Insulation works pack rock wool slabs into soft bundles, loosely wrapped in film, and people still stack many of these by hand. They need a palletizing robot arm, delivered with its gripper, that takes packs from a conveyor and builds pallets. Two packs lie in a layer with their long faces touching, so the gripper can't need room between them. Conveyors and pallets stand all round, so there can be no dead sector.

System integrators buy the machine from the maker and put it into their own cells. They also fit other tools and expect service without special rigs. It is a middle-priced capital good: cost matters, but a stopped line costs more. The hall is dusty, with a concrete floor.

The maker builds heavy machinery, 1,000 of these a year. It can't finish gear teeth after hardening, and the volume won't pay for permanent moulds for large pieces.

| Need | Target |
|---|---|
| Load at the tool face, gripper included | 180 kg at 3,195 mm from the turning axis |
| Pack | 1,200 x 600 x 335 mm, 24 kg, up to 2% short |
| Grip | at least 3 times the pack's weight |
| Stack | 2,400 mm high with pallet; pallet 1,200 mm square, centred 2,000 mm from the axis |
| Turning range | full circle |
| Speed of the main axes | at least 90°/s |
| Repeatability | ±0.5 mm |
| Floor space | at most 1,400 x 1,400 mm |
| Mass, all on the floor | at most 2,300 kg |
| Protection | IP65 |
| Supply | three-phase 400 V, air at 6 bar |
| Tool face | ISO 9409-1, circle 125 |
| Power or air lost | arm stays, pack stays held |
| Control fails at full load and speed | main axes are still stopped, with damage to cheap spares only |

## Design

**What the load asks of each joint**

The load sits 3,195 − 350 = 2,845 mm from the shoulder when the arm is stretched out. It alone asks 180 x 9.81 x 2.845 = 5.0 kN m there. With my estimates for link arm, forearm and wrist (195, 150 and 78 kg) the shoulder sees about 10.6 kN m. The elbow sees about 4.2 kN m, and the wrist's tilt axis 180 x 9.81 x 0.28 = 0.5 kN m from the load.

**Keeping the tool level: rods or a motor**

Packs must stay level. Parallel rods would do this without a motor, but they add a chain of exposed pivots along both links, in rock wool dust, where the hoses want to run. I give the tilt axis its own drive. Its reducer and motor put 26 kg at the wrist, or 26 x 9.81 x 2.57 = 0.66 kN m at the shoulder. I accept that.

This gives five axes: A1 turns the column, A2 and A3 move link arm and forearm, A5 levels the flange, A6 turns the tool. The lengths are 350 out to the shoulder, 1,350, 1,220, and 280 out to the tool. With A2 at its limit of 5° above level they reach 350 + 1,345 + 1,220 + 280 = 3,195 mm. The link arm stands to one side, and the forearm brings the tool back into A1's plane.

**Why it stands on a pedestal**

For the top layer the tilt axis must be at 2,400 + 365 + 250 = 3,015 mm. With the base on the floor the shoulder is at 675, so the farther pack needs √(1,670² + 2,340²) = 2,875 mm from two links that give 2,570. A pedestal of 830 cuts this to 2,251 mm. It is welded from square tube, 140 and 120 wide with walls of 6. Its top is milled after stress relief. A2's peak torque and the counterbalance can pull on it together, 17.5 + 6.8 = 24.3 kN m. With the arm over a corner that puts 24.3 / 1.16 = 21 kN on one anchor, before the machine's weight relieves it.

**Carrying the arm's weight with oil**

A2's reducer is rated 7,000 N m, so 10.6 kN m can't rest on it. A coil spring for the job would store about 9 kJ, which at 1.5 J/cm³ is some 47 kg of wire, before guide, housing and eyes. An oil cylinder with two nitrogen accumulators comes to about 35 kg complete. Bore 63 and rod 30 leave 2,410 mm², so 150 bar pulls 36 kN. On a lever of 188 mm that is 6.8 kN m with the arm stretched out, and A2 keeps less than 4 kN m there. With the link arm half raised and the forearm level I estimate some 4.5 kN m.

**Drives**

All reducers are bought cycloidal units in oil, whose main bearings are the joints' only bearings.

| Axis | Ratio | Motor gives, N m | Reducer rated / peak, N m | Speed |
|---|---|---|---|---|
| A1 | 251 | 7,200 | 3,900 / 9,800 | 105°/s |
| A2 | 258 | 7,400 | 7,000 / 17,500 | 107°/s |
| A3 | 239 | 6,900 | 4,900 / 12,250 | 114°/s |
| A5 | 147 | 1,290 | 1,225 / 3,060 | 170°/s |
| A6 | 91 | 800 | 490 / 1,225 | 240°/s |

The third column is motor torque x ratio x 0.8. Two motor sizes serve all five: 36 N m for A1 to A3 and 11 N m for the wrist. A2 runs fastest, at 4,600 rpm, where its back-EMF alone takes 390 of the 424 V available; the motor's supplier must confirm the torque left there. When A1 brakes with the arm stretched, its torque tilts A2's bearings, so the supplier must confirm up to 9.8 kN m there, and for a crash on A1's stop, where the dog yields, 107 x 0.302 = 32 kN m.

**Cables through the turning axes**

A motor in line with A1 would push the cables outside, where a full circle winds them up. So A1's reducer is hollow and its motor stands beside the axis, driving through a pinion of 21 teeth and a wheel of 113. That mesh has 0.125 mm of backlash. Behind the 46.7:1 reducer it costs 0.125 / 141 / 46.7 x 3,195 = 0.06 mm at the tool. The harness hangs free for 822 mm, so 185° twists it by 225° a metre. A6 is hollow too, and a bought rotary feed-through carries air and signals across it. From A1 the harness loops into the hollow link arm, leaves at the elbow and follows the forearm in clamps.

**Stopping after a full circle**

A fixed stop would block part of the circle. A1's dog instead pushes a toggle along a groove in the base, 15° to either side, which allows ±185°. Peak torque puts 9.8 / 0.302 = 32 kN on the dog. It is a plain 50 mm pin of S355, meant to bend and be replaced. I estimate 6.7 kJ for the loaded arm at full reach and speed, and a bend of 41 to 52°, depending on how far the steel hardens. That takes a motor without current. One that still drives at 9.8 kN m adds 9.8 x 0.227 = 2.2 kJ over the 13° that A1 runs on, and the pin slips off. So a circuit apart from the control must cut the motor ahead of the stop; it isn't designed yet. The pin overlaps the toggle by 30 and ends 4 above the groove's cover. It would slip off past 55°, where 118 x cos 55° + 25 x sin 55° comes down to the 88 mm that it stands free. With an overlap of 24 that would happen at 53°, one degree past the estimate. Three degrees are still few, so a bending test has to show whether pin and toggle must overlap further.

A2 and A3 meet polyurethane buffers that give 11 mm. The load alone brings ½ x 180 x 2.845² x 1.87² = 2.5 kJ on A2, or 230 kN over that stroke. The arm's own mass adds roughly three quarters more, which these stops aren't sized for. Both need a longer stroke: on A2 at least 2.5 x 1.75 / 230 = 19 mm, and more to spare the dog's boss. A2 must still come down to 5° above level for the full reach, so the counterbalance needs more travel too, or its piston meets the gland before the buffers are flat. A1's main bearings and the floor anchors have to be worked out for the blow.

**Castings that are hollow where it pays**

Base, column and link arm are ductile iron; forearm and wrist housing are A356-T6, since the same walls in iron would weigh 2.6 times as much at the far end. Sand casting with cores suits 1,000 a year: patterns are affordable and hoses run inside. It asks for 2° of draft, 4 mm of stock on main seats, and risers or chills at thick places. The link arm's side walls are 10 and grow to 36 near its open root. The column's wall on the link arm's side grows from 11 at the shoulder to 36 toward the drum. I expect both to stay under the iron's 145 MPa stress amplitude, to be proved with strain gauges. A fast hot swing brings 210 bar in the cylinder, and one corner of the column's cable outlet then reaches an estimated 195 of 250 MPa, so it needs a gauge too.

Pinions are case hardened 16MnCr5, and the large gears induction hardened 42CrMo4. Their flanks are honed outside.

**Gripping a soft pack**

Suction would lift the loose film, and forks need a gap under the pack. Jaws on the long faces would need room between neighbours. So two jaws press on the ends, 1,200 apart. Each runs on two profile rails and is pulled in by a 50 mm air cylinder. Jaw 1 goes to its end at 6 bar and sets the position. Jaw 2 presses at 4.5 bar: 1,649 mm² x 0.45 = 742 N, with 50 mm of stroke in hand. At a friction of 0.6, two pads hold 890 N against a weight of 235 N. Frame members are slotted aluminium profile, sawn and drilled.

**Building and servicing it**

The column takes its gears and reducer first, then the base from below, and this turret goes onto two pins on the pedestal. A2's reducer, link arm, forearm and bench-built wrist follow, then counterbalance, gripper and harness. Each motor comes out together with its pinion. Its brake goes too, so the arm must first be propped and tied, which takes no special rig. The counterbalance's oil must be let out before its pins are drawn. Each axis has a gauge cartridge and a notch, so it can be zeroed again afterwards. The junction box's cover comes 330 mm off on its leads.

**Check against the brief**

The model that follows doesn't have the longer strokes of A2's and A3's stops, nor the counterbalance's longer travel. These must be worked out before its release.

- Load and reach: the reach of 3,195 mm is met, and holding 180 kg there stays within the rated torques. Of the 180 kg I estimate 90 for the gripper, and the pack takes 24. Castings and main bearings are to be tested.
- Pack: met; 2% is 24 mm, and with some 15 that the pack gives, 39 of the 50 in hand are used.
- Grip: 3.8 times the weight; the friction is to be tested.
- Stack: met, 2,251 of 2,570 mm at the farther top pack.
- Turning range: met, 370°.
- Speed: met, 105°/s on the slowest main axis; at 90°/s A2's back-EMF is only 329 V.
- Repeatability: to be tested.
- Floor space: met without the control cabinet, 1,260 mm square over the feet.
- Mass: open until the control cabinet is designed; 1,898 kg is budgeted, and the pieces may come to about 2,040 kg, which leaves 260 kg for it.
- IP65: to be tested.
- Supply: air met, as nothing needs more than 6 bar. Three-phase 400 V is open: the control cabinet, which takes it, stands apart; it isn't designed here or counted in floor space and mass. It has to be designed before release, and the buyer must be asked whether its place counts as floor space.
- Tool face: met. Eleven M10 and the dowel share the circle of 125; with M12, or the dowel on a circle of its own, some tools would need new holes. Tightened to 20 kN each, the screws hold 11 x 20 x 0.1 x 0.0625 = 1.4 kN m by friction alone, against A6's peak of 1,225 N m. With no screw in the dowel's place, their pull lies 62.5 / 11 = 5.7 mm off the middle. The ring-shaped face, 160 outside and 80 inside, so opens first beside the dowel, past 220 x (0.024 − 0.0057) = 4.0 kN m, against A5's peak of 3,060 N m.
- Power or air lost: brakes close without current, but their supplier must confirm that they hold 4,200 / 239 = 18 N m on A3 and, should the counterbalance lose its oil, 10,600 / 258 = 41 N m on A2; bistable valves and a check valve keep the jaws shut. Holding time is to be tested.
- Control failure: A1 to be tested, first the pin's bend and then the whole stop, once the supplier has confirmed A2's bearings and the motor's cut-off is designed. Missed on A2 and A3: a crash can dent the dog's boss on A2, and A3's stop too leaves out the arm's own energy.
- Cost: not costed; castings and bought units have to be priced before release.

A few thick places freeze late in the castings, among them the column's tail pin boss and the forearm's stop lugs. Each needs a riser or chill, and the first castings are X-rayed there.

design.py (build123d, millimetres) builds the pieces and their assembly, and ends with product, the parts list, where each made piece names the folder of its shop programs. Its other words: bodies: what moves as one, the first standing still; joins: how the copies of a body hold; joints: a tree, each at 0 in the pose drawn; stops: copies that meet at the end of a range; loops: pins that close a linkage; couples: gears, screws, belts and cables; followers: pushed along until they touch; springs: their two ends; order: each copy with the way it comes from, and how far; show: about six seconds of the product at work; stands: false if it is held, hung or bolted down; mounted: what a wall, door or bench holds; pushed: stays until it is moved on; yearly: how many are made in a year; spec: the ratings, loads, sizes and flows of such a product; drives: what moves each axis; tools: tool points with their payload; harnesses: wires and cables with their ends, holds and runs, cut to length. Part 1 of 5:

FILE: design.py
"""Five-axis palletizing robot, 180 kg at 3,195 mm, on its pedestal and with a side-clamp gripper for rock wool packs."""
import math
from bisect import bisect
from functools import cache
from itertools import accumulate
from typing import NamedTuple

from build123d import *


class Bolts(NamedTuple):
    """A screwed joint: thread, screw length, clamped thickness, places, and the washer's diameter and thickness."""
    size: int
    length: int
    grip: float
    points: tuple
    washer: tuple = (0, 0)


class Cut(NamedTuple):
    """A machined round feature, sunk into a plane that faces out of the metal."""
    kind: str  # face, pad (a square face), bore, drill, ream or tap
    plane: Plane
    points: tuple
    d: float
    depth: float
    cored: float = 0  # the opening that is there before
    pitch: float = 0


class Pocket(NamedTuple):
    """A milled outline, sunk into a plane, and how wide it is across."""
    plane: Plane
    plan: Sketch
    width: float
    depth: float


class Casting(NamedTuple):
    """Outer bodies, their hollows, solid bosses, cored openings through all these, moulded dents, and the gate on the parting."""
    bodies: list
    hollows: list
    bosses: list
    openings: list
    dents: list
    gate: Plane


class Reducer(NamedTuple):
    """A two-stage cycloidal unit. Its output face is z = 0, and z points to the motor."""
    flange: float
    flange_z: tuple
    pilot: float
    hub: float
    race: float  # outside of the main bearings
    length: float
    bore: float
    pins: int
    pin: float
    throw: float
    cranks: int
    journal: float
    module: float
    sun: int
    spur: int
    face: float
    motor_z: float
    case_bolts: Bolts
    hub_bolts: Bolts
    rated: float
    kg: float
    gear_seat: tuple = ()  # hollow units: the seat of the centre gear's bearing


class Motor(NamedTuple):
    """A servo motor. Its flange face is z = 0, and the shaft points to -z."""
    square: float
    length: float
    pilot: float
    spigot: float
    spline: tuple  # ISO 14, six splines: minor and major diameter, width
    shaft: float
    draw_screw: int
    bolts: Bolts
    plugs: tuple  # the round connectors for power and resolver
    seal: tuple  # in the spigot, with its lip toward the gear oil: shaft, outside, width


class StopSize(NamedTuple):
    """A stop pin: its pressed shank and that one's length, its body and head, and the buffer round it."""
    name: str
    shank: float
    depth: float
    body: float
    head: float
    buffer: float


class Dog(NamedTuple):
    """A stop dog: its pressed shank and that one's length, its body, and the boss that holds it."""
    name: str
    shank: float
    depth: float
    body: float
    boss: float


class Stop(NamedTuple):
    """Buffer lugs: their radius and two angles on the housing, the angle of the dog on the other link, and the pins."""
    r: float
    angles: tuple
    dog: float
    size: StopSize


class Drive(NamedTuple):
    """One axis: its reducer's case and its motor sit on one link, the carrier on the other."""
    name: str
    reducer: Reducer
    pinion: str
    case: Location
    turned: float
    sense: int
    housing: str
    output: str
    speed: float
    sockets: tuple  # the turn of the motor, and of its sockets
    motor_at: tuple = (0, 0)


def polar(r, angle):
    return r * math.cos(math.radians(angle)), r * math.sin(math.radians(angle))


def circle(d, count, start=0):
    return tuple(polar(d / 2, start + 360 * k / count) for k in range(count))


def grid(xs, ys):
    return tuple((x, y) for x in xs for y in ys)


# Metric screws, ISO 4762
PITCH = {3: 0.5, 4: 0.7, 5: 0.8, 6: 1, 8: 1.25, 10: 1.5, 12: 1.75, 16: 2, 20: 2.5, 24: 3}
CLEARANCE = {3: 3.4, 4: 4.5, 5: 5.5, 6: 6.6, 8: 9, 10: 11, 12: 13.5, 16: 17.5, 20: 22, 24: 26}
HEAD = {3: 5.5, 4: 7, 5: 8.5, 6: 10, 8: 13, 10: 16, 12: 18, 16: 24}
KEY = {3: 2.5, 4: 3, 5: 4, 6: 5, 8: 6, 10: 8, 12: 10, 16: 14}
CENTRE = ((0, 0),)
STOCK, DRAFT, LEAD_IN = 4, 2, 1  # castings: machining stock, draft, chamfer at each seat
BOSS_STOCK, LINK_PAD_STOCK = 3, 7  # the stock on small bosses, and on the link arm's pads and ear
GATE = (40, 26)  # the pad that is left where a casting was poured
SEAM = 0.6  # bosses are widest this far off the parting
PILOT_PLAY = 0.1  # comes off each spigot
RING_FIT, JOURNAL_FIT = 0.03, 0.02  # pressed bearing rings: a seat, N7, lies this much under its ring, and a journal, m5, over it
RING_PLAY, END_FLOAT = 0.02, 0.2  # a centre gear's outer rings slide into seats H7 and stand between shoulders
SQUEEZE = 0.13  # of a seal's section

SHOULDER_X, SHOULDER_Y, LINK_L, FOREARM_L, WRIST_X, WRIST_DROP = 350, 675, 1350, 1220, 280, 250
A1, A2, A3 = 116, -53, 114
CELL_TURN = -8  # pedestal and gripper stand square to the cell
A1_LIMIT, A2_LIMITS, A3_LIMITS, PITCH_LIMITS, A6_LIMIT = 185, (-140, -5), (0, 155), (-90, 150), 350

# Drives
R1 = Reducer(flange=500, flange_z=(20, 53), pilot=440, hub=376, race=418, length=140, bore=100, pins=60, pin=10, throw=2.2, cranks=3, journal=46,
             module=2.5, sun=63, spur=48, face=20, motor_z=255, rated=3900, kg=150, gear_seat=(150, 16),
             case_bolts=Bolts(12, 55, 33, circle(470, 24, 7.5)), hub_bolts=Bolts(16, 60, 36, circle(260, 18, 10)))
R2 = Reducer(flange=395, flange_z=(20, 50), pilot=345, hub=290, race=326, length=150, bore=44, pins=60, pin=8, throw=1.8, cranks=3, journal=44,
             module=1.5, sun=21, spur=90, face=20, motor_z=238, rated=7000, kg=102,
             case_bolts=Bolts(12, 50, 30, circle(370, 24, 7.5)), hub_bolts=Bolts(16, 55, 30, circle(176, 18, 10)))
R3 = Reducer(flange=325, flange_z=(20, 48), pilot=280, hub=232, race=264, length=125, bore=44, pins=64, pin=6, throw=1.4, cranks=3, journal=36,
             module=1.5, sun=21, spur=78, face=20, motor_z=213, rated=4900, kg=57,
             case_bolts=Bolts(10, 50, 28, circle(304, 24, 7.5)), hub_bolts=Bolts(16, 55, 30, circle(176, 18, 10)))
R5 = Reducer(flange=221, flange_z=(14, 34), pilot=186, hub=150, race=174, length=80, bore=34, pins=52, pin=5, throw=1.1, cranks=2, journal=22,
             module=1.25, sun=20, spur=56, face=12, motor_z=143, rated=1225, kg=14,
             case_bolts=Bolts(8, 35, 20, circle(204, 16, 11.25)), hub_bolts=Bolts(10, 45, 25, circle(122, 12, 15), (20, 2)))
R6 = Reducer(flange=226, flange_z=(12, 30), pilot=192, hub=158, race=181, length=75, bore=70, pins=52, pin=5, throw=1.1, cranks=3, journal=12,
             module=1.5, sun=69, spur=24, face=12, motor_z=150, rated=490, kg=14.6, gear_seat=(100, 10),
             case_bolts=Bolts(8, 35, 18, circle(209, 12, 15)), hub_bolts=Bolts(8, 30, 18, circle(136, 12, 15)))
GEAR_GAP, PILOT_DEPTH, HUB_SPIGOT = 3, 22, 5
BIG = Motor(square=192, length=280, pilot=180, spigot=10, spline=(28, 32, 7), shaft=40, draw_screw=8, bolts=Bolts(12, 35, 15, circle(215, 4, 45)),
            plugs=(40, 23), seal=(40, 55, 7))
SMALL = Motor(square=126, length=220, pilot=110, spigot=8, spline=(18, 22, 5), shaft=28, draw_screw=6, bolts=Bolts(8, 25, 11, circle(130, 4, 45)),
              plugs=(23, 23), seal=(25, 40, 7))
# Both are wound for 85 V per 1,000 rpm: 390 V at the 4,600 rpm of the fastest axis, and the 600 V link gives 424 V.
TORQUE_PER_AMP, GEAR_EFFICIENCY = 1.4, 0.8
ANGLED_SOCKETS = {23: (28, 21, 38), 40: (44, 29, 46)}  # across, height of the plug's axis, reach of the mouth
A1_PINION, A1_WHEEL, A6_PINION, A6_WHEEL = 21, 113, 26, 124  # teeth of the offset stages
A1_MOTOR_AT = polar(R1.module * (A1_PINION + A1_WHEEL) / 2, 160)
A6_MOTOR_AT = polar(R6.module * (A6_PINION + A6_WHEEL) / 2, 90)
A1_WHEEL_Z, A6_WHEEL_Z = (183, 208), (102, 117)  # from the reducer's output face
A1_BEARING, A6_BEARING, EYE_BEARING = (120, 150, 16), (80, 100, 10), (40, 68, 38)  # bore, outside, width
A1_SEAL, A6_SEAL = (100, 120, 12), (70, 90, 10)
O_CORD, O_GROOVE = 3, 4.6  # O-rings, and their groove's floor under the seat's diameter
PLUG_THREAD = (12, 1.5)  # oil plugs, breather and zeroing cartridges
DRAIN_Z, DRAIN_WAY = 9, 20  # A1 and A6 drain through their case's flange, just over the output seal: height in it, and the hole in the wrist's skirt

# Pedestal
PEDESTAL_W, PEDESTAL_H, TOP_T, LEG, BEAM, TUBE_WALL = 1240, 830, 30, 140, 120, 6
TOP_STOCK = 5  # milled off the top once the frame is welded and stress relieved
FOOT, FOOT_T, ANCHOR_AT, GUSSET, GUSSET_T = 280, 20, 210, 180, 10
BEARER_Y, HAND_HOLE = 300, 260  # two beams under the robot, and the way to the harness between them
HAND_LID, HAND_LID_BOLTS = 330, Bolts(8, 16, 3, circle(300, 6))

# Base: x to its front, z up
BASE_W, BASE_FLANGE, BASE_DECK, BASE_TOP, BASE_WALL = 830, 34, 178, 185, 12
BASE_FOOT, BASE_ROOF = (690, 816), (470, 770)
FORK_Y, FORK_Z, FORK_W, FORK_H = 272, 126, 200, 76
LASHING_HOLE, LASHING_PITCH, LASHING_Z = (34, 20), 130, 58
BUMPER, BUMPER_AT = (40, 40), (-175, 305)
BASE_PANEL = (250, 200, 120, 3)  # width at its foot and top, height, depth
BASE_WASHER, BASE_BOLTS = 4, Bolts(24, 65, 36, grid((-378, 378), (-335, -240, 240, 335)))
BASE_PINS, PIN_D = ((-385, 288), (385, -288)), 20
EARTH_BOLT = Bolts(8, 16, 0, ((-385, -288),))  # for the 16 mm2 bonding lead
BOX_SEAT_X, BOX_INLET, BOX_INLET_Z, BOX_PLATE_T, GASKET_T = -350, 100, 90, 10, 2
# The box plate is screwed down on four steel spacers on a milled face, which leave its gasket of closed-cell EPDM two thirds of its thickness
BOX_FACE, BOX_FOAM_T, BOX_SPACER, M8_WASHER = (380, 240), 3, (10.5, 20, GASKET_T), (8.4, 16, 1.6)
BOX_BOLTS = Bolts(8, 25, BOX_PLATE_T + GASKET_T + M8_WASHER[2], grid((-110, 110), (-45, 55)))
BASE_STUD, STUD_WAY, STUD_H = (-78, 42), 24, 18  # an earth stud, which stands in the base itself and reaches through the plate

# Links: x along the link, z along the joint axes and toward the link arm's side.
# Rows: x, y from and to, z from and to, fullness, z of the parting.
HUB_Z, WRIST_Z = 160, 45  # output faces of A2 and A3, and of A5
COLUMN_ROWS = [(-514, 600, 650, -20, 180, 3, 0), (-496, 576, 670, -50, 196, 3, 0),
               (-440, 535, 682, -105, 200, 3.5, 0), (-300, 450, 668, -185, 190, 4, 0), (-150, 378, 672, -205, 175, 4, 0),
               (0, 345, 705, -222, 154, 3.5, 0), (150, 340, 790, -262, 104, 3.5, 0), (290, 372, 868, -305, 98, 3.5, 0),
               (350, 400, 875, -308, 98, 3.5, 0),
               (430, 452, 858, -300, 96, 3.5, 0), (500, 535, 806, -280, 90, 3.5, 0), (538, 605, 742, -250, 70, 3, 0),
               (550, 655, 695, -215, 40, 2.5, 0)]
COLUMN_WALL, RING_D, RING_TOP, SHOULDER_D, BOWL_D, BOWL_Z = 11, 508, 368, 408, 330, -318
# By the row's x: the wall that carries the counterbalance's pull past the window, and A2's seat down to the drum
COLUMN_NEAR_WALLS = {-440: 22, -300: 28, -150: 28, 0: 28, 150: 36, 290: 24}
SCALLOP_W, SCALLOP_Y, SCALLOP_DEEP = 32, (274, 330), 17
WELL = [(-345, -95), (-345, 60), (-275, 175), (20, 175), (118, 70), (118, -60), (50, -116), (-120, -135), (-300, -135)]  # the A1 motor's well
WELL_OUTLET = [(-338, -90), (-338, 55), (-280, 150), (-258, 150), (-258, -130), (-300, -130)]  # for the harness
WINDOW = [(-350, 610), (-85, 610), (-130, 480)]
TAIL_PIN, TAIL_Z, TAIL_BORE = (-460, 625), 222, 50
GUARD_PAD, GUARD_Z = (-375, 548), 206
GUARD_BOLTS = Bolts(8, 20, 5, grid((-22, 22), (0,)))
RDC_AT, RDC_Z = (25, 560), -256  # the resolver converter's pad
RDC_BOLTS = Bolts(6, 16, 6, grid((-52, 52), (-82, 82)))
RDC_INLET, RDC_INLET_Y = 44, -66
RDC_RELIEF = [(55, 63), (33, 85), (-33, 85), (-55, 63), (-55, -63), (-33, -85), (33, -85), (55, -63)]  # leaves the pad a rim under the box
PINION_WAY, PINION_BOWL = 84, (156, 36, 46)  # cored under the A1 motor's seat: diameter, depth at its wall and at the pinion's way
LINK_ROWS = [(-40, -188, 182, 176, 352, 3.5, 255), (60, -200, 212, 172, 360, 3.5, 255), (240, -190, 168, 170, 362, 3.5, 255),
             (520, -168, 140, 172, 356, 3.5, 255),
             (760, -146, 122, 174, 350, 3.5, 255), (1000, -138, 120, 172, 346, 3.5, 255), (1180, -140, 136, 170, 344, 4, 255),
             (1330, -146, 146, 170, 340, 5, 255)]
LINK_WALL, LINK_PARTING, ROOT_D, ROOT_Z, ROOT_DISH, HEAD_D, HEAD_Z, RECESS_D, FLOOR_Z = 10, 255, 412, 220, 344, 306, 352, 240, 207
EAR_PIN, EAR_D, EAR_FOOT, EAR_Z, FORK_SLOT = (15, 195), 124, 168, 356, (232, 308)
EAR_WEB = [(-30, 150), (40, 246), (130, 192), (250, 140), (110, 100)]
ARCH = [(-70, 150), (10, 126), (84, 78), (115, -20), (102, -120), (60, -220)]  # where the hollow arm opens toward its root
ROOT_WALLS = {-40: 20, 60: 36, 240: 24}  # by the row's x: the wall grows inward toward the open root
MOUTH_BLEND, SLOT_BLEND = 40, 30  # radii at the foot of that opening and at the end of the fork's slot
LINK_PADS = grid((472, 618), (-76, 76))
FLUTE_X, CREASE_X = (300, 1000), (240, 1080)
FOREARM_ROWS = [(20, -156, 160, -8, 104, 3.5, 74), (240, -128, 174, -20, 106, 3.5, 74), (420, -102, 162, -20, 136, 3, 74),
                (600, -86, 152, -10, 150, 3, 74),
                (850, -82, 148, 14, 156, 3, 74), (1030, -94, 148, 45, 160, 3, 74), (1200, -118, 122, 47, 162, 3.5, 74)]
FOREARM_WALL, FOREARM_PARTING, ELBOW_D, KNUCKLE_D, KNUCKLE_Z, KNUCKLE_BORE = 13, 74, 340, 254, 170, 166
FOREARM_PADS = ((205, 135, 108), (510, 30, 150), (1040, 30, 165))  # for the hose holders
FOREARM_FLUTES = (((305, 5, 170), (470, 5, 201)), ((395, 30, -76), (640, 30, -67)))  # a shallow scoop in each side
CLAMP_HOLE, HUB_RELIEF = 6.6, (132, 6)  # base and forearm are screwed to the mill's table through their dry hollows
CORE_HOLE, LINK_CORE_X, FOREARM_CORE_X = 60, 1000, 300  # on the far sides
WRIST_ROWS = [(-10, -106, 70, -62, 8, 4, 0), (80, -150, 50, -72, 16, 4, 0), (170, -188, -34, -78, 34, 3.5, 0), (240, -204, -90, -80, 62, 3, 0)]
WRIST_POCKET = [(62, -118), (132, -42), (146, -80), (146, -160)]  # on the far side
SWING_D, BARREL_D, BARREL_Y = 232, 254, (-232, -72)
# Stops. The controller brakes each axis ahead of its limit. A buffer gives 11 and takes up an overrun in manual mode; after a crash
# the stop is renewed. On A2 the rated load at full speed brings 230 kN over those 11, which bend the dog's shank with 470 MPa; on A3, 75 kN and 420 MPa.
SHOULDER_STOP, ARM_STOP = StopSize("Shoulder stop", 50, 64, 52, 58, 80), StopSize("Stop", 40, 50, 42, 48, 70)
WRIST_STOP = StopSize("Wrist stop", 30, 40, 34, 38, 54)
COLUMN_DOG, SHOULDER_DOG, ELBOW_DOG = Dog("Column dog", 50, 80, 50, 96), Dog("Shoulder dog", 56, 70, 60, 100), Dog("Stop dog", 40, 50, 44, 76)
A2_STOP, A3_STOP = Stop(242, (119.5, -51.5), -38.5, SHOULDER_STOP), Stop(202, (149, 339), 166.5, ARM_STOP)
A5_STOP = Stop(142, (11, 289), 180, WRIST_STOP)
BUFFER_H, DOG_H, DOG_Z, A5_DOG_D, A5_DOG_H, STOP_FIT = 26, 42, 158, 34, 26, 0.06
DOG_RIB, DOG_WEB = 24, 56  # in the link arm, a rib runs from wall to wall through each dog's boss, and a web from the boss to the hub
# A1 trailing stop: the column's dog pushes a toggle along a covered groove at the base's rear, so that A1 turns more than once round
# The dog is of tough steel and stands 88 free over the toggle. It yields at 107 kN, 32 kN m about A1, and takes up the 6.7 kJ of the loaded arm
# at full reach and speed by bending 41 degrees, while A1 runs on by 13. It stays on the toggle's nose up to 55.
# Toggle, groove and cover are curved about A1: each has a width, degrees to either side, and a height.
TOGGLE_FOOT, TOGGLE_NOSE, TOGGLE_BLEND, TOGGLE_SWING, TOGGLE_BUFFER = (59, 12, 23.5), (44, 4, 66), 2, 15, (32, 22)
TRACK_W, TRACK_Z, TRACK_PAD, TRACK_COVER = 60, (178, 202), (99, 39), (94, 37)
A1_DOG_R, A1_DOG_Z, DOG_EAR = 302, (214, 332), (120, 112)  # the dog's ear under the front of the column: width and height
TRACK_BOLTS = Bolts(8, 25, 8, tuple((x - A1_DOG_R, y) for r, angle in grid((-37, 37), range(-25, 26, 10)) for x, y in [polar(A1_DOG_R + r, angle)]))
# Zeroing. A gauge is screwed onto a cartridge's head and pushes its feeler onto the other link,
# where it drops into a notch with A1 and A6 at 0, the flange level, and A2 and A3 at these angles.
ZERO_A2, ZERO_A3 = -90, 135
A1_GAUGE, A2_GAUGE, A3_GAUGE, A5_GAUGE, A6_GAUGE_Y = (268, -52.5), (296, 106), (250, 322), (185, 135), -219  # radius and angle on the housing
FEELER_L, FEELER_GAP, GAUGE_EAR = 38, 1, 36
NOTCH_PIN, NOTCH_SHANK, NOTCH_DEPTH, A1_NOTCH_Z = (14, 41), (10, 14), 2, 203  # the first two: diameter and length
GAUGE_SPAN = NOTCH_PIN[1] + FEELER_GAP + FEELER_L  # from a notch pin's seat to its cartridge's
OIL_PLUGS = {R1: (polar(87, 45), polar(87, -50)), R2: grid((0,), (-125, 125)), R3: grid((0,), (-114, 114)), R5: grid((0,), (-80, 80)),
             R6: ((70, -20), (45, -58))}
HUB_COVER, HUB_COVER_BOLTS, HUB_COVER_TURNS = 210, Bolts(8, 16, 2, circle(100, 2)), (-20, 200)
KNUCKLE_COVER, KNUCKLE_BOLTS = 208, Bolts(5, 12, 2, circle(188, 4, 45))
LINK_PAD_Z, KEEPER_TURN, KEEPER, KEEPER_ROOM = 356, -38, (102, 42), (106, 64)
KEEPER_BOLTS = Bolts(8, 20, 5, circle(76, 2, KEEPER_TURN))
NAME_PAD, NAME_PAD_Z, PAD_PLATE, PAD_BOLTS = (-42, 392), 253, (96, 50), Bolts(10, 20, 4, grid((-32, 32), (0,)))
TRUNK_HOLD, TRUNK_HOLD_Z, TRUNK_EAR = (0, 710), 130, (36, 128, 27)  # the harness holder over A1, and its ear on the rim of the well
BASE_HOLD_X, BASE_HOLD_Z = -205, 142  # the boss of the one under the base's roof
# Air and signals cross A6 in a rotary feed-through, which is pressed into the cable tube
FEED_D, FEED_HEAD, FEED_PORTS, FEED_BOLT = 54, (64, 11, 48), {"air": 16, "signals": -14}, Bolts(6, 25, 16, ((60, 15),))

# Gears and shafts. Pinions: reducer, motor, teeth, hub diameter, teeth from and to
PINIONS = {"A1": (R1, BIG, A1_PINION, 44, (33, 62)), "Arm": (R2, BIG, R2.sun, 40, (53, 75)),
           "A5": (R5, SMALL, R5.sun, 27.5, (38, 52)), "A6": (R6, SMALL, A6_PINION, 32, (21, 40))}
OFFSET_STAGE = {R1: (A1_WHEEL, A1_WHEEL_Z, A1_BEARING), R6: (A6_WHEEL, A6_WHEEL_Z, A6_BEARING)}
# After hardening the flanks are honed to grade 6 of ISO 1328, which leaves each tooth thinner by this share of its module.
BACKLASH = 0.025
SPLINE_HUB, SPLINE_SHAFT = (0, 0.06, 0.04), (-0.04, -0.38, -0.08)  # ISO 14 on minor, major and width: H7, H10, H11 and f7, a11, d10
WHEEL_FIT, WHEEL_KEY, KEY_DEPTHS = 0.07, (6, 6, 14), (3.5, 2.8)  # a wheel is shrunk on its centre gear, over a key DIN 6885 A
TUBE_T, COLLAR = 5, {R1: (124, 6), R6: (94, 6)}
DRIVE_PIN = (5, 12, 7)  # through a cable tube's collar, so that the tube goes with its carrier: diameter, length, pressed length

# Tool flange: ISO 9409-1-125, with eleven M10 and the dowel in the twelfth place of their circle
FLANGE_D, FLANGE_RIM, FLANGE_T, FLANGE_PILOT, FLANGE_BORE, DOWEL_AT, DOWEL_D = 160, 174, 28, 80, 60, (62.5, 0), 10
TOOL_BOLTS = Bolts(10, 55, 40, circle(125, 12)[1:])

# Counterbalance: x from its rear pivot. Oil on the rod side: 82 bar with the arm upright, 150 bar, 36 kN and 6,800 N m with it level.
# A fast swing at 50 C brings 210 bar, and a bursting disc opens at 300.
BALANCER_Z, BALANCER_BORE, BALANCER_D, BALANCER_X, BALANCER_BAR = 270, 63, 80, (104, 390), 210
BARREL_END_X, WELD_BEVEL = 78, (7, 4)  # a butt weld through the whole wall, on the end's spigot: 27 MPa at 210 bar
ROD_D, ROD_X, ROD_THREAD, PISTON_L = 30, (-446, -95), (24, 2), 52  # from the front pin
BLOCK_X, BLOCK_L, BLOCK_W, BLOCK_ARM = 380, 55, 96, (272, 44)
ACCUMULATOR_Y, ACCUMULATOR_D, GAUGE_Y, GAUGE_D, VALVE_Y, GALLERY_Z = 110, 122, 84, 63, -40, 26
GLAND_BOLTS = Bolts(8, 25, 15, circle(80, 6, 30))
REAR_EYE = [(-76, 0), (0, 76), (48, 28), (BARREL_END_X, 28), (BARREL_END_X, -28), (48, -28), (0, -76)]
ROD_EYE_D, ROD_EYE_NECK, CUFF_SEAT = 96, 44, (36, 16)  # the bellows ends on a round seat of the neck
# With its cuffs the bellows is 78 long with the arm upright, 306 with it level and 320 with the buffer flat.
FOLDS, FOLD_RADII, BELLOWS_RANGE = 13, (19.5, 33.5), (62, 330)
PIN_CAP_BOLTS = Bolts(6, 16, 5, circle(27, 2, 60))

# Hose guard on the column
GUARD_T, GUARD_X, GUARD_TOP, GUARD_WEB, GUARD_OUT = 5, (-415, -335), 568, 512, 420
GUARD_SHIELD = [(-455, 496), (-375, 382), (-298, 440), (-326, 496)]
GUARD_HOLD = (-338, 462)

# Junction box, seen from behind, from the cable inlet
BOX_W, BOX_H, BOX_DEPTH, BOX_V, BOX_T, BOX_RIM = 314, 282, 172, 76, 6, (15, 10)  # the rim: width and thickness
BOX_WALL, BOX_TAPER = (8, 7), 8  # the wall thins from the rim to the panel, so that it freezes toward the gate
BOX_SCREWS = Bolts(5, 20, BOX_RIM[1] + GASKET_T, (*grid((-164.5, 164.5), (-24, 76, 176)), *grid((-112, 0, 112), (-72.5, 224.5))))
MOTOR_SOCKET, MOTOR_CUTOUT = (72, 136), (36, 86)
SOCKET_BOLTS = Bolts(4, 12, BOX_T, grid((-16, 16), (-51.5, 51.5)))  # heavy-duty housing 16B
LEVER_Y, LEVER_PINS = 28, (15, 40)  # its two locking levers: heights of the pivots and of the hood's pegs
DATA_SOCKET, TOOL_SOCKET, AIR_INLET, EARTH_STUD, BULKHEAD_D = (18, 175), (18, 115), (124, 182), (124, 10), 20
ENTRY_D, ENTRY_H, ENTRY_BOLTS = 60, 20, Bolts(5, 20, 12, grid((-44, 44), (0,)))  # the harness's way into the base
EARTH_BAR_AT, EARTH_BAR, EARTH_BAR_BOLTS = (-70, 150), (110, 10, 12), Bolts(5, 20, 12, grid((-48, 48), (0,)))

# Resolver converter
RDC_BOX, RDC_LID_BOLTS = (146, 212, 56), Bolts(4, 12, 4, grid((-65, 65), (-98, 98)))
BOARD, BOARD_AT, BOARD_BOLTS = (124, 74, 1.6), (0, -53, 30), Bolts(3, 8, 1.6, grid((-57, 57), (-12, 18)))
BOARD_PLUGS = {"A5": -50, "A6": -29.5, "A3": -9, "A1": 11.5, "A2": 32, "data": 49.5}
GROMMET_HOLES = dict(zip(("data", "A1", "A3", "A5", "A6", "A2"), circle(26, 6)))

# Gripper: z down from the tool flange is negative
RAIL_L, RAIL_Y, RAIL_Z, PROFILE = 1580, 190, -50, 60
SLOT, CORE_D = (10, 5, 20, 9), 10.3  # mouth, lip, width and depth of the chamber
END_MEMBER_X, MID_MEMBER_X, ADAPTER, ADAPTER_SCREW_X = 760, 540, (360, 320, 40), 147
FRAME_BOLTS = Bolts(12, 70, PROFILE - SLOT[1] - SLOT[3],
                    (*grid((-END_MEMBER_X, END_MEMBER_X), (-30, 30)), *grid((-MID_MEMBER_X, -ADAPTER_SCREW_X, ADAPTER_SCREW_X, MID_MEMBER_X), (30,))))
PACK, PACK_Z = (1200, 600, 335), -365
# Jaw 1 closes onto its cylinder's end at 6 bar and places the pack; jaw 2 presses at 4.5 bar with stroke in hand,
# enough for a pack that is 2% short and gives 15 more
JAW_STROKE, JAW_RESERVE, JAW_BAR = 100, (0, 50), (6, 4.5)
# Each cylinder has a switch at both ends, which sees the piston within 5. A pack is held while jaw 1 is shut and jaw 2, 11 to 74 from its end,
# is neither shut nor open. Both shut: the pack is missed or lost. Both open: it is let go
JAW_SWITCHES = {"shut": 0, "open": JAW_STROKE}
JAW_PAD = (410, 260, 2)  # rubber: 2 x 740 N x 0.6 hold 3.8 times the pack's weight
GUIDE_L, GUIDE_X, CARRIAGE_X, GUIDE_H = 260, 660, 635, 40
GUIDE_BOLTS, CARRIAGE_BOLTS = Bolts(6, 25, 18, grid((-90, -30, 30, 90), (0,))), Bolts(6, 12, 5, grid((-25, 25), (-17.5, 17.5)))
SLIDE_X, SLIDE_W, SLIDE_T, SLIDE_Z = (556, 696), 440, 12, -150
JAW_W, JAW_H, JAW_T, JAW_SIDE, JAW_TIP, JAW_STRAIGHT = 440, 482, 3, 88, 42, 180
JAW_BOLTS = Bolts(10, 20, 10, grid((626, 666), (-110, 0, 110)))
AIR_Y, AIR_Z, MOUNT, LUG_X, LUG = 75, -100, (80, 138, 15), 575, (30, 50, 68)
MOUNT_BOLTS, CYLINDER_BOLTS = Bolts(10, 35, 15, grid((-20, 20), (80,))), Bolts(8, 30, 15, grid((-23.25, 23.25), (-23.25, 23.25)))  # ISO 15552, bore 50
AIR_BODY, AIR_CAP, AIR_SIDE = 206, 33, 65
LUG_BOLTS, PUSH_BOLT = Bolts(8, 30, 12, grid((0,), (-15, 15))), Bolts(12, 50, 30, CENTRE)
GRIPPER_HOLD_X = 160
VALVE_X, VALVE_PLATE, VALVE = 435, (120, 440, 3), (80, 290, 34)
PLATE_BOLTS, VALVE_BOLTS = Bolts(6, 16, 8, grid((-40, 40), (-RAIL_Y, RAIL_Y))), Bolts(5, 12, 3, grid((-25, 25), (-80, 80)))
VALVE_PORTS = {"a2": -132, "b2": -106, "open2": -78, "shut2": -52, "p": -20, "io": 20, "open1": 52, "shut1": 78, "b1": 106, "a1": 132}

# Harness holders: bore, height of the hose above the seat, and its slope
HOLDERS = {"Base": (34, 94, 0), "Column": (34, TRUNK_HOLD_Z, 0), "Guard": (55, 40, 0), "Root": (55, 90, -30), "Elbow": (45, 128, 45), "Post": (45, 270, -45),
           "Hose": (38, 34, 0), "Wrist": (17, 34, 0), "Gripper": (14, 50, -50)}


# ---------------------------------------------------------------- frames
PEDESTAL = Rot(0, 0, CELL_TURN)
BASE = Pos(0, 0, PEDESTAL_H) * Rot(0, 0, A1)
COLUMN = Pos(0, 0, PEDESTAL_H) * Rot(90, 0, 0)
SHOULDER = COLUMN * Pos(SHOULDER_X, SHOULDER_Y)
LINK = SHOULDER * Rot(0, 0, -A2)
FOREARM = LINK * Pos(LINK_L, 0) * Rot(0, 0, -A3)
WRIST = FOREARM * Pos(FOREARM_L, 0) * Rot(0, 0, A2 + A3)
TOOL = WRIST * Pos(WRIST_X, -WRIST_DROP) * Rot(-90, 0, 0) * Rot(0, 0, CELL_TURN)
FLIP, ALONG_X = Rot(180, 0, 0), Rot(0, 90, 0)
ON, UNDER = (Align.CENTER, Align.CENTER, Align.MIN), (Align.CENTER, Align.CENTER, Align.MAX)


def near(z, x=0, y=0):
    return Plane((x, y, z), (1, 0, 0), (0, 0, 1))


def far(z, x=0, y=0):
    return Plane((x, y, z), (1, 0, 0), (0, 0, -1))


def above(y, x=0, z=0):
    return Plane((x, y, z), (1, 0, 0), (0, 1, 0))


def below(y, x=0, z=0):
    return Plane((x, y, z), (1, 0, 0), (0, -1, 0))


def ahead(x, y=0, z=0):
    return Plane((x, y, z), (0, 1, 0), (1, 0, 0))


def behind(x, y=0, z=0):
    return Plane((x, y, z), (0, -1, 0), (-1, 0, 0))


# ---------------------------------------------------------------- machined features
def faced(plane, d, cored=0, points=CENTRE, stock=STOCK + 1):
    return Cut("face", plane.offset(stock), points, d, stock, cored)


def motor_pad(plane, motor, cored, at=(0, 0)):
    return [Cut("pad", plane.offset(STOCK + 1), (at,), motor.square + 8, STOCK + 1, cored), bored(plane, motor.pilot, motor.spigot + 2, cored, (at,)),
            tapped_for(plane, moved(motor.bolts, at))]


def oil_ports(plane, r, depth):
    return [faced(plane, 22, points=OIL_PLUGS[r]), tapped(plane, OIL_PLUGS[r], PLUG_THREAD[0], 14, PLUG_THREAD[1]),
            drilled(plane, OIL_PLUGS[r], 8, depth)]


def cartridge_cuts(plane, through=FEELER_L):
    """A cartridge's seat, and its feeler's way out toward the other link."""
    return [faced(plane, 22), tapped(plane, CENTRE, PLUG_THREAD[0], 14, PLUG_THREAD[1]), drilled(plane, CENTRE, 8.5, through)]


def notch_pin_cuts(plane):
    return [faced(plane, GAUGE_EAR + 2), reamed(plane, CENTRE, NOTCH_SHANK[0], NOTCH_SHANK[1] + 1)]


def radial(plane, r, angle):
    """The plane, moved out by r at this angle about Z, with its x pointing outward."""
    return Plane(plane.origin + Vector(polar(r, angle)), Vector(polar(1, angle)), plane.z_dir)


def bored(plane, d, depth, cored=0, points=CENTRE):
    return Cut("bore", plane, points, d, depth, cored)


def drilled(plane, points, d, depth):
    return Cut("drill", plane, points, d, depth)


def stop_holes(plane, points=CENTRE, beyond=2, size=ARM_STOP):
    return bored(plane, size.shank, size.depth + beyond, points=points)


def buffers_of(stop):
    return tuple(polar(stop.r, angle) for angle in stop.angles)


def reamed(plane, points, d, depth):
    return Cut("ream", plane, points, d, depth)


def tapped(plane, points, size, depth, pitch=0):
    return Cut("tap", plane, points, size, depth, pitch=pitch or PITCH[size])


def tapped_for(plane, bolts):
    return tapped(plane, bolts.points, bolts.size, math.ceil(bolts.length - bolts.grip + 2 * PITCH[bolts.size]))


def drilled_for(plane, bolts):
    return drilled(plane, bolts.points, CLEARANCE[bolts.size], bolts.grip + 1)


def drive_pin_at(r):
    return (r.bore + COLLAR[r][0]) / -4, 0


def drive_pin_hole(r, z):
    """In the floor of the collar's recess, under a carrier's face at z."""
    return reamed(near(z - COLLAR[r][1]), (drive_pin_at(r),), DRIVE_PIN[0], DRIVE_PIN[2] + 1)


def moved(bolts, at):
    return bolts._replace(points=tuple((x + at[0], y + at[1]) for x, y in bolts.points))


def half_section(*points, rounded=(), radius=20):
    """A closed outline of (radius, z), to be revolved about Z."""
    with BuildSketch(Plane.XZ) as sketch:
        with BuildLine():
            Polyline(*points, close=True)
        make_face()
        for corner in rounded:
            fillet(sketch.vertices().sort_by_distance(corner)[0], radius)
    return sketch.sketch


def cutter(cut):
    """What one feature takes away, below z = 0: seats have a lead-in, threads a deeper core hole."""
    r, depth = cut.d / 2, cut.depth
    wall = [(r, 0), (r, -depth)]
    if cut.kind == "bore":
        wall = [(r + LEAD_IN, 0), (r, -LEAD_IN), (r, -depth)]
    if cut.kind == "tap":
        wall += [(r - cut.pitch / 2, -depth), (r - cut.pitch / 2, -depth - 2 * cut.pitch)]
    with BuildPart() as tool:
        if cut.kind == "pad":
            extrude(outline(corners((0, 0), cut.d, cut.d), 10), -depth)
        else:
            revolve(half_section((0, 0), *wall, (0, wall[-1][1])), Axis.Z)
    return tool.part


def machine(cuts):
    """Cuts faces, seats and holes into the part that is being built."""
    for kinds in (("face", "pad"), ("bore", "drill", "ream"), ("tap",)):
        tools = [cut.plane.location * Pos(*point) * tool for cut in cuts if cut.kind in kinds for tool in [cutter(cut)] for point in cut.points]
        if tools:
            add(tools, mode=Mode.SUBTRACT, clean=False)


def threads_of(cuts):
    return [{"male": False, "d": cut.d, "pitch": cut.pitch, "from": list(cut.plane.from_local_coords((x, y, 0))),
             "to": list(cut.plane.from_local_coords((x, y, -cut.depth)))}
            for cut in cuts if cut.kind == "tap" for x, y in cut.points]


def disc(d, z0, z1, points=CENTRE, mode=Mode.ADD):
    """Adds or cuts round bodies along Z in the part that is being built."""
    with Locations(*[(x, y, z0) for x, y in points]):
        Cylinder(d / 2, z1 - z0, align=ON, mode=mode)


def corners(at, width, height):
    return [(at[0] + u * width / 2, at[1] + v * height / 2) for u, v in ((-1, -1), (1, -1), (1, 1), (-1, 1))]


def outline(points, radius=0, plane=Plane.XY):
    with BuildSketch(plane) as sketch:
        with BuildLine():
            Polyline(*points, close=True)
        make_face()
        if radius:
            fillet(sketch.vertices(), radius)
    return sketch.sketch


def curved(width, angle, radius):
    """A stretch of the ring on which the column's dog runs, about its own middle, with x pointing outward."""
    with BuildSketch() as sketch:
        with Locations((-A1_DOG_R, 0)):
            Circle(A1_DOG_R + width / 2)
            Circle(A1_DOG_R - width / 2, mode=Mode.SUBTRACT)
            Polygon((0, 0), *[polar(2 * A1_DOG_R, side * angle) for side in (-1, 1)], align=None, mode=Mode.INTERSECT)
        fillet(sketch.vertices(), radius)
    return sketch.sketch


def sink(*pockets):
    """Cuts pockets into the part that is being built."""
    for plane, plan, _, depth in pockets:
        extrude(plane * plan, depth, -plane.z_dir, mode=Mode.SUBTRACT, clean=False)


# ---------------------------------------------------------------- cast bodies
def section(x, y0, y1, z0, z1, n, mid):
    """The outline across X at x: y0 to y1 wide at the parting mid, z0 to z1 high. n: 2 is an ellipse, 6 nearly square."""
    y, half, edges = (y0 + y1) / 2, (y1 - y0) / 2, []
    for high in (z1 - mid, z0 - mid):
        lean = min(math.tan(math.radians(DRAFT)) * abs(high), 0.6 * half)
        turns = [k * math.pi / 400 for k in range(401)]
        rise = [abs(math.sin(t)) ** (2 / n) if 0 < k < 400 else 0 for k, t in enumerate(turns)]
        fine = [Vector(x, y + (half - lean * r) * math.copysign(abs(math.cos(t)) ** (2 / n), math.cos(t)), mid + high * r)
                for t, r in zip(turns, rise)]
        run = [0, *accumulate((b - a).length for a, b in zip(fine, fine[1:]))]
        spots = [(bisect(run, s := run[-1] * k / 12) - 1, s) for k in range(1, 12)]
        points = [fine[0], *(fine[i] + (fine[i + 1] - fine[i]) * ((s - run[i]) / (run[i + 1] - run[i])) for i, s in spots), fine[-1]]
        ways = [Vector(0, -lean, way * high).normalized() * min(run[-1] / 12, 1.5 * abs(points[1].Z - mid)) for way in (1, -1)]
        edges.append(Edge.make_spline(points, ways, parameters=list(range(13)), scale=False))
    return Wire(edges)


def even(rows, count=20):
    """Rows at even steps, on curves that pass through the given ones and never overshoot them."""
    steps = [math.hypot(b[0] - a[0], max(abs(v - u) for u, v in zip(a[1:5], b[1:5]))) for a, b in zip(rows, rows[1:])]
    rates = [[(v - u) / h for u, v in zip(a, b)] for a, b, h in zip(rows, rows[1:], steps)]
    slopes = [rates[0], *([2 * p * q / (p + q) if p * q > 0 else 0 for p, q in zip(a, b)] for a, b in zip(rates, rates[1:])), rates[-1]]
    out = []
    for i in range(count):
        s, k = i * sum(steps) / (count - 1), 0
        while k < len(steps) - 1 and s > steps[k]:
            s, k = s - steps[k], k + 1
        t, h = s / steps[k], steps[k]
        out.append([(1 + 2 * t) * (1 - t) ** 2 * a + t * (1 - t) ** 2 * h * p + t * t * (3 - 2 * t) * b + t * t * (t - 1) * h * q
                    for a, b, p, q in zip(rows[k], rows[k + 1], slopes[k], slopes[k + 1])])
    return out


def flowing(rows):
    """A smooth body along X through its rows."""
    with BuildPart() as body:
        loft([Face(section(*row)) for row in even(rows)], clean=False)
    return body.part


def faceted(rows):
    """A body along X of flat faces that touch its rows."""
    ways, rims = [polar(1, 90 * k + angle) for k in range(4) for angle in (3, 10, 24, 45, 66, 80, 87)], []
    for row in even(rows, 16):
        spots = section(*row).positions([k / 120 for k in range(120)])
        sides = [(u, v, max(u * spot.Y + v * spot.Z for spot in spots)) for u, v in ways]
        rim = [Vector(p * d - q * b, q * a - p * c) / (a * d - b * c) for (a, b, p), (c, d, q) in zip(sides, sides[1:] + sides[:1])]
        rims.append(outline(rim, 0, ahead(row[0])))
    with BuildPart() as body:
        loft(rims, ruled=True, clean=False)
    return body.part


def inset(row, wall, near_wall=0):
    """A row of the hollow inside a body."""
    x, y0, y1, z0, z1, n, mid = row
    return x, y0 + wall, y1 - wall, z0 + wall, z1 - (near_wall or wall), n, mid


def barrel(at, d, z0, z1, parting, edge=6):
    """A round boss along Z with rounded edges, widest at the parting."""
    widest = min(max(parting + SEAM, z0), z1)
    wall = [(d / 2 - abs(z - widest) * math.tan(math.radians(DRAFT)), z) for z in sorted({z0, widest, z1})]
    with BuildPart() as boss:
        revolve(half_section((0, z0), *wall, (0, z1)), Axis.Z)
        rims = boss.edges().filter_by(GeomType.CIRCLE).sort_by(Axis.Z)
        fillet([rim for rim in (rims[0], rims[-1]) if abs(rim.center().Z - widest) > edge], edge)
    return Pos(*at) * boss.part


def drafted(points, radius, z0, z1, parting):
    """A body along Z with rounded corners, widest at the parting."""
    widest = min(max(parting + 2 * SEAM, z0), z1)
    rim = outline(points, radius).face().outer_wire()
    with BuildPart() as body:
        loft([Pos(0, 0, z) * Face(rim.offset_2d(-0.01 - abs(z - widest) * math.tan(math.radians(DRAFT)))) for z in sorted({z0, widest, z1})],
             ruled=True)
    return body.part


def capsule(a, b, d):
    """A round bar with ball ends, which forms a flute."""
    way = Vector(b) - Vector(a)
    with BuildPart() as bar:
        with BuildSketch(Plane.XZ):
            SlotCenterToCenter(way.length, d, rotation=90)
            split(bisect_by=Plane.YZ)
        revolve(axis=Axis.Z)
    return Plane(Vector(a) + way / 2, way.cross(Vector(0, 0, 1)).cross(way), way) * bar.part


def lug(at, width, z0, z1, parting):
    """An ear on a housing's rim, which carries a buffer or a zeroing cartridge."""
    r, half = math.hypot(*at), width / 2
    shape = [(r - 110, -half - 20), (r + half, -half), (r + half, half), (r - 110, half + 20)]
    return Rot(0, 0, math.degrees(math.atan2(at[1], at[0]))) * drafted(shape, 0.4 * width, z0, z1, parting)


def gear_case(r, z, d, back_d, parting):
    """The housing round a coaxial reducer, which narrows toward its motor."""
    face, waist, back = z - r.flange_z[1] + STOCK, z - r.length - r.face - 18, z - r.motor_z - STOCK
    wall = [(d / 2 - abs(level - parting - SEAM) * math.tan(math.radians(DRAFT)), level) for level in (waist, parting + SEAM, face)]
    with BuildPart() as case:
        revolve(half_section((0, back), (back_d / 2, back), *wall, (0, face), rounded=wall[:1]), Axis.Z)
    return case.part


def gear_room(r):
    """The cored room round a reducer's case and spur gears, in the reducer's frame."""
    face, land, top = r.flange_z[1], r.flange_z[1] + PILOT_DEPTH, r.length + GEAR_GAP + r.face + 6
    neck = (SMALL if r is R5 else BIG).pilot / 2 - 14
    with BuildPart() as room:
        revolve(half_section((0, face - 50), (r.pilot / 2 - STOCK - 2, face - 50), (r.pilot / 2 - STOCK, land - 8), (r.pilot / 2 + 2, land),
                             (r.pilot / 2 + 3, top),
                             (neck, r.motor_z - 24), (neck - 2, r.motor_z + 45), (0, r.motor_z + 45)), Axis.Z)
    return room.part


def gate_pad(gate):
    with BuildPart() as pad:
        Box(8, *GATE, align=(Align.MAX, Align.CENTER, Align.MIN))
    return gate * pad.part


def pour(casting):
    """Builds the raw casting in the part that is being built."""
    add(casting.bodies, clean=False)
    for hollow in casting.hollows:
        add(hollow, mode=Mode.SUBTRACT, clean=False)
    for boss in (*casting.bosses, gate_pad(casting.gate)):
        add(boss, clean=False)
    for opening in (*casting.openings, *casting.dents):
        add(opening, mode=Mode.SUBTRACT, clean=False)


def gearbox_cuts(r, motor, z, at, outside, stop, stock=STOCK + 1):
    """Seats of a coaxial drive: the reducer on the near side, the motor on the far side."""
    seat, back = near(z - r.flange_z[1], *at), far(z - r.motor_z, *at)
    return [faced(seat, outside + 2, r.pilot - 14, stock=stock), bored(seat, r.pilot, PILOT_DEPTH, r.pilot - 12), tapped_for(seat, r.case_bolts),
            faced(seat, stop.size.buffer + 4, points=buffers_of(stop), stock=stock), stop_holes(seat, buffers_of(stop), size=stop.size),
            *motor_pad(back, motor, motor.pilot - 34), *oil_ports(back, r, r.motor_z - r.length - r.face - 4)]


def gear_seat_cuts(plane, bearing, cored):
    """The upper seat of a centre gear. Its shoulder meets the outer ring only."""
    _, outside, width = bearing
    return [bored(plane, outside - 6, width + 2, cored), bored(plane, outside + RING_PLAY, width + END_FLOAT, outside - 6)]


def hub_cuts(r, z, x, outside, sunk, relief=0):
    """The seat of a reducer's carrier, on the far side of a link."""
    rim = far(z - HUB_SPIGOT, x)
    return [faced(rim, outside + 2, relief), bored(rim, r.hub, HUB_SPIGOT, relief), drilled_for(far(z, x), r.hub_bolts),
            faced(near(z + r.hub_bolts.grip, x), max(HEAD[r.hub_bolts.size], r.hub_bolts.washer[0]) + 1, points=r.hub_bolts.points, stock=sunk)]


# ---------------------------------------------------------------- base
BOX_SEAT = behind(BOX_SEAT_X, 0, BOX_INLET_Z)
TRACK, BASE_HOLD = radial(near(TRACK_Z[1]), A1_DOG_R, 180), far(BASE_HOLD_Z, BASE_HOLD_X)
BUFFER_ANGLE = 2 * math.degrees(math.asin(TOGGLE_BUFFER[0] / 2 / A1_DOG_R))
TRACK_END, TRACK_DEPTH = TOGGLE_SWING + TOGGLE_FOOT[1] + BUFFER_ANGLE, TRACK_Z[1] - TRACK_Z[0]
A1_NOTCH, EARTH_SEAT = radial(near(A1_NOTCH_Z), *A1_GAUGE), near(BASE_FLANGE - 2)
BASE_CUTS = [tapped_for(TRACK, TRACK_BOLTS), *notch_pin_cuts(A1_NOTCH), tapped_for(BOX_SEAT, BOX_BOLTS), tapped(BOX_SEAT, (BASE_STUD,), 8, 16),
             faced(EARTH_SEAT, 44, points=EARTH_BOLT.points), tapped_for(EARTH_SEAT, EARTH_BOLT),
             faced(near(BASE_TOP + HUB_SPIGOT), R1.hub + 42, 70), bored(near(BASE_TOP + HUB_SPIGOT), R1.hub, HUB_SPIGOT, 70),
             bored(near(BASE_TOP), *COLLAR[R1], 70), drive_pin_hole(R1, BASE_TOP),
             faced(far(BASE_TOP - R1.hub_bolts.grip), 26, points=R1.hub_bolts.points), drilled_for(near(BASE_TOP), R1.hub_bolts),
             faced(near(BASE_BOLTS.grip - BASE_WASHER), 50, points=BASE_BOLTS.points), drilled(far(0), BASE_BOLTS.points, CLEARANCE[24], BASE_FLANGE),
             reamed(far(0), tuple((x, -y) for x, y in BASE_PINS), PIN_D, BASE_FLANGE + 2)]

BASE_HOLES = [drilled(near(BASE_DECK), grid((-205, 205), (-112, 112)), CLAMP_HOLE, 20), tapped(BASE_HOLD, CENTRE, 8, 17),
              tapped(near(BASE_DECK), (BUMPER_AT,), 8, 15)]
BASE_POCKETS = [Pocket(BOX_SEAT.offset(STOCK + 1), outline(corners((0, 0), *BOX_FACE), 12), BOX_FACE[1], STOCK + 1),
                Pocket(TRACK.offset(STOCK + 1), curved(TRACK_PAD[0] + 4, TRACK_PAD[1] + 0.5, 12), TRACK_PAD[0] + 4, STOCK + 1),
                Pocket(TRACK, curved(TRACK_W, TRACK_END, 11), TRACK_W, TRACK_DEPTH)]


def hipped(foot, top, z0, z1, radius, y=0):
    """A body that narrows from one rounded rectangle to another."""
    with BuildPart() as body:
        for size, z in ((foot, z0), (top, z1)):
            with BuildSketch(near(z, 0, y)):
                RectangleRounded(*size, radius)
        loft()
        fillet(body.edges().group_by(Axis.Z)[-1], 8)
    return body.part


@cache
def base_casting():
    half, inner = BASE_W / 2, FORK_Y - FORK_W / 2 - BASE_WALL
    side = [(half, half - 55), (half - 70, half), (70 - half, half), (-half, half - 55), (-half, inner + 46), (-335, inner + 40)]
    flange = drafted(side + [(x, -y) for x, y in reversed(side)], 14, -STOCK, BASE_FLANGE, -STOCK)
    hood = hipped(BASE_FOOT, BASE_ROOF, -STOCK, BASE_DECK, 24)
    with BuildPart() as neck:
        add(drafted([(BOX_SEAT_X - 30, -150), (-170, -150), (-170, 150), (BOX_SEAT_X - 30, 150)], 12, -STOCK, BASE_DECK - 3, -STOCK))
        split(bisect_by=BOX_SEAT.offset(STOCK), keep=Keep.BOTTOM)
    cable_room = drafted([(BOX_SEAT_X + 26, -136), (0, -136), (0, 136), (BOX_SEAT_X + 26, 136)], 20, -STOCK, BASE_DECK - 16, -STOCK)
    middle = hipped((BASE_FOOT[0] - 28, 2 * inner + 12), (BASE_ROOF[0] - 14, 2 * inner), -STOCK, BASE_DECK - BASE_WALL, 20)
    sides = [hipped((BASE_FOOT[0] - 28, FORK_W + 22), (BASE_FOOT[0] - 126, FORK_W + 2), -STOCK, FORK_Z - FORK_H / 2 - BASE_WALL, 20,
                    side * (FORK_Y + 13)) for side in (-1, 1)]
    with BuildPart() as forks:  # pockets for a forklift, and two lashing holes under each mouth
        with BuildSketch(Plane.YZ):
            with Locations((-FORK_Y, FORK_Z), (FORK_Y, FORK_Z)):
                RectangleRounded(FORK_W, FORK_H, 26)
            with Locations((-FORK_Y, LASHING_Z), (FORK_Y, LASHING_Z)), GridLocations(LASHING_PITCH, 0, 2, 1):
                SlotOverall(*LASHING_HOLE)
        extrude(amount=BASE_FOOT[0] / 2, both=True)
    with BuildPart() as panel:  # sunk into the front wall
        lean = Vector((BASE_ROOF[0] - BASE_FOOT[0]) / 2, 0, BASE_DECK + STOCK)
        front, (foot, top, height, depth) = Plane(Vector(BASE_FOOT[0] / 2, 0, -STOCK) + 0.58 * lean, (0, 1, 0), Vector(0, 1, 0).cross(lean)), BASE_PANEL
        loft([outline([(-foot / 2 - out, -height / 2 - out), (foot / 2 + out, -height / 2 - out), (top / 2 + out, height / 2 + out),
                       (-top / 2 - out, height / 2 + out)], 12 + out, front.offset(out)) for out in (-depth, depth)])
    boss = barrel((0, 0), 328, BASE_TOP - R1.hub_bolts.grip - STOCK, BASE_DECK, BASE_DECK, 3)
    seat = barrel((0, 0), R1.hub + 40, BASE_DECK - 8, BASE_TOP + HUB_SPIGOT + STOCK, 0, 2)
    with BuildPart() as pad:  # for the toggle's groove
        extrude(TRACK.offset(-TRACK_DEPTH - 12.5) * curved(*TRACK_PAD, 16), TRACK_DEPTH + 12.5 + STOCK, taper=DRAFT)
    with BuildPart() as trough:
        extrude(TRACK.offset(STOCK - TRACK_DEPTH) * curved(TRACK_W - 2 * STOCK, TRACK_END - 0.8, 8), TRACK_DEPTH + 2, taper=-DRAFT)
    hanger = barrel((BASE_HOLD_X, 0), 32, BASE_HOLD_Z, BASE_DECK, BASE_DECK, 2)
    post = barrel(polar(*A1_GAUGE), GAUGE_EAR, BASE_DECK - 8, A1_NOTCH_Z + BOSS_STOCK, 0, 2)
    with BuildPart() as passage:  # a funnel, so that the harness meets no edge
        revolve(half_section((0, 130), (82, 130), (47, 170), (45, BASE_TOP + 30), (0, BASE_TOP + 30), rounded=[(47, 170)]), Axis.Z)
    inlet = BOX_SEAT * barrel((0, 0), BOX_INLET, -50, 12, 12)
    return Casting([flange, hood, neck.part], [], [seat, pad.part, post], [*forks.solids(), middle + cable_room - boss - hanger + passage.part + inlet, *sides],
                   [trough.part, panel.part], near(-STOCK, half + 1))


def make_base():
    with BuildPart() as base:
        pour(base_casting())
        Box(2 * BASE_W, 2 * BASE_W, 2 * STOCK, align=UNDER, mode=Mode.SUBTRACT)  # mounting face
        sink(*BASE_POCKETS)
        machine(BASE_CUTS + BASE_HOLES)
    return base.part


# ---------------------------------------------------------------- rotating column
RING_FACE, DECK = below(BASE_TOP + R1.flange_z[1]), above(BASE_TOP + R1.motor_z)
A1_CEILING = BASE_TOP + A1_WHEEL_Z[1] + 4
RDC_PAD, UPRIGHT = far(RDC_Z, *RDC_AT), Rot(-90, 0, 0)
A1_DOG, A1_CARTRIDGE = (Plane(UPRIGHT * plane.location) for plane in (far(A1_DOG_Z[1], A1_DOG_R), near(A1_NOTCH_Z + GAUGE_SPAN, *polar(*A1_GAUGE))))
A2_CARTRIDGE = radial(far(DOG_Z - GAUGE_SPAN, SHOULDER_X, SHOULDER_Y), *A2_GAUGE)
COLUMN_CUTS = [faced(RING_FACE, RING_D + 4, R1.pilot - 14), bored(RING_FACE, R1.pilot, PILOT_DEPTH, R1.pilot - 12),
               tapped_for(RING_FACE, R1.case_bolts),
               faced(A1_DOG, COLUMN_DOG.shank + 14), stop_holes(A1_DOG, beyond=0, size=COLUMN_DOG),
               *cartridge_cuts(A1_CARTRIDGE), *cartridge_cuts(A2_CARTRIDGE),
               faced(below(A1_CEILING), A1_BEARING[1] + 36, 100), *gear_seat_cuts(below(A1_CEILING), A1_BEARING, 100),
               faced(DECK, 196, 100), bored(DECK, A1_SEAL[1], A1_SEAL[2], 100), *motor_pad(DECK, BIG, PINION_BOWL[0] - 4, A1_MOTOR_AT),
               *oil_ports(DECK, R1, 50)[1:],
               *gearbox_cuts(R2, BIG, HUB_Z, (SHOULDER_X, SHOULDER_Y), SHOULDER_D, A2_STOP),
               faced(near(TAIL_Z, *TAIL_PIN), 96, 44), bored(near(TAIL_Z, *TAIL_PIN), TAIL_BORE, 78, 39),
               tapped_for(near(GUARD_Z, *GUARD_PAD), GUARD_BOLTS),
               tapped_for(near(NAME_PAD_Z, *NAME_PAD), PAD_BOLTS), tapped(near(TRUNK_HOLD_Z + TRUNK_EAR[2], *TRUNK_HOLD), CENTRE, 8, 30),
               faced(RDC_PAD, 244, stock=8), tapped_for(RDC_PAD, RDC_BOLTS)]
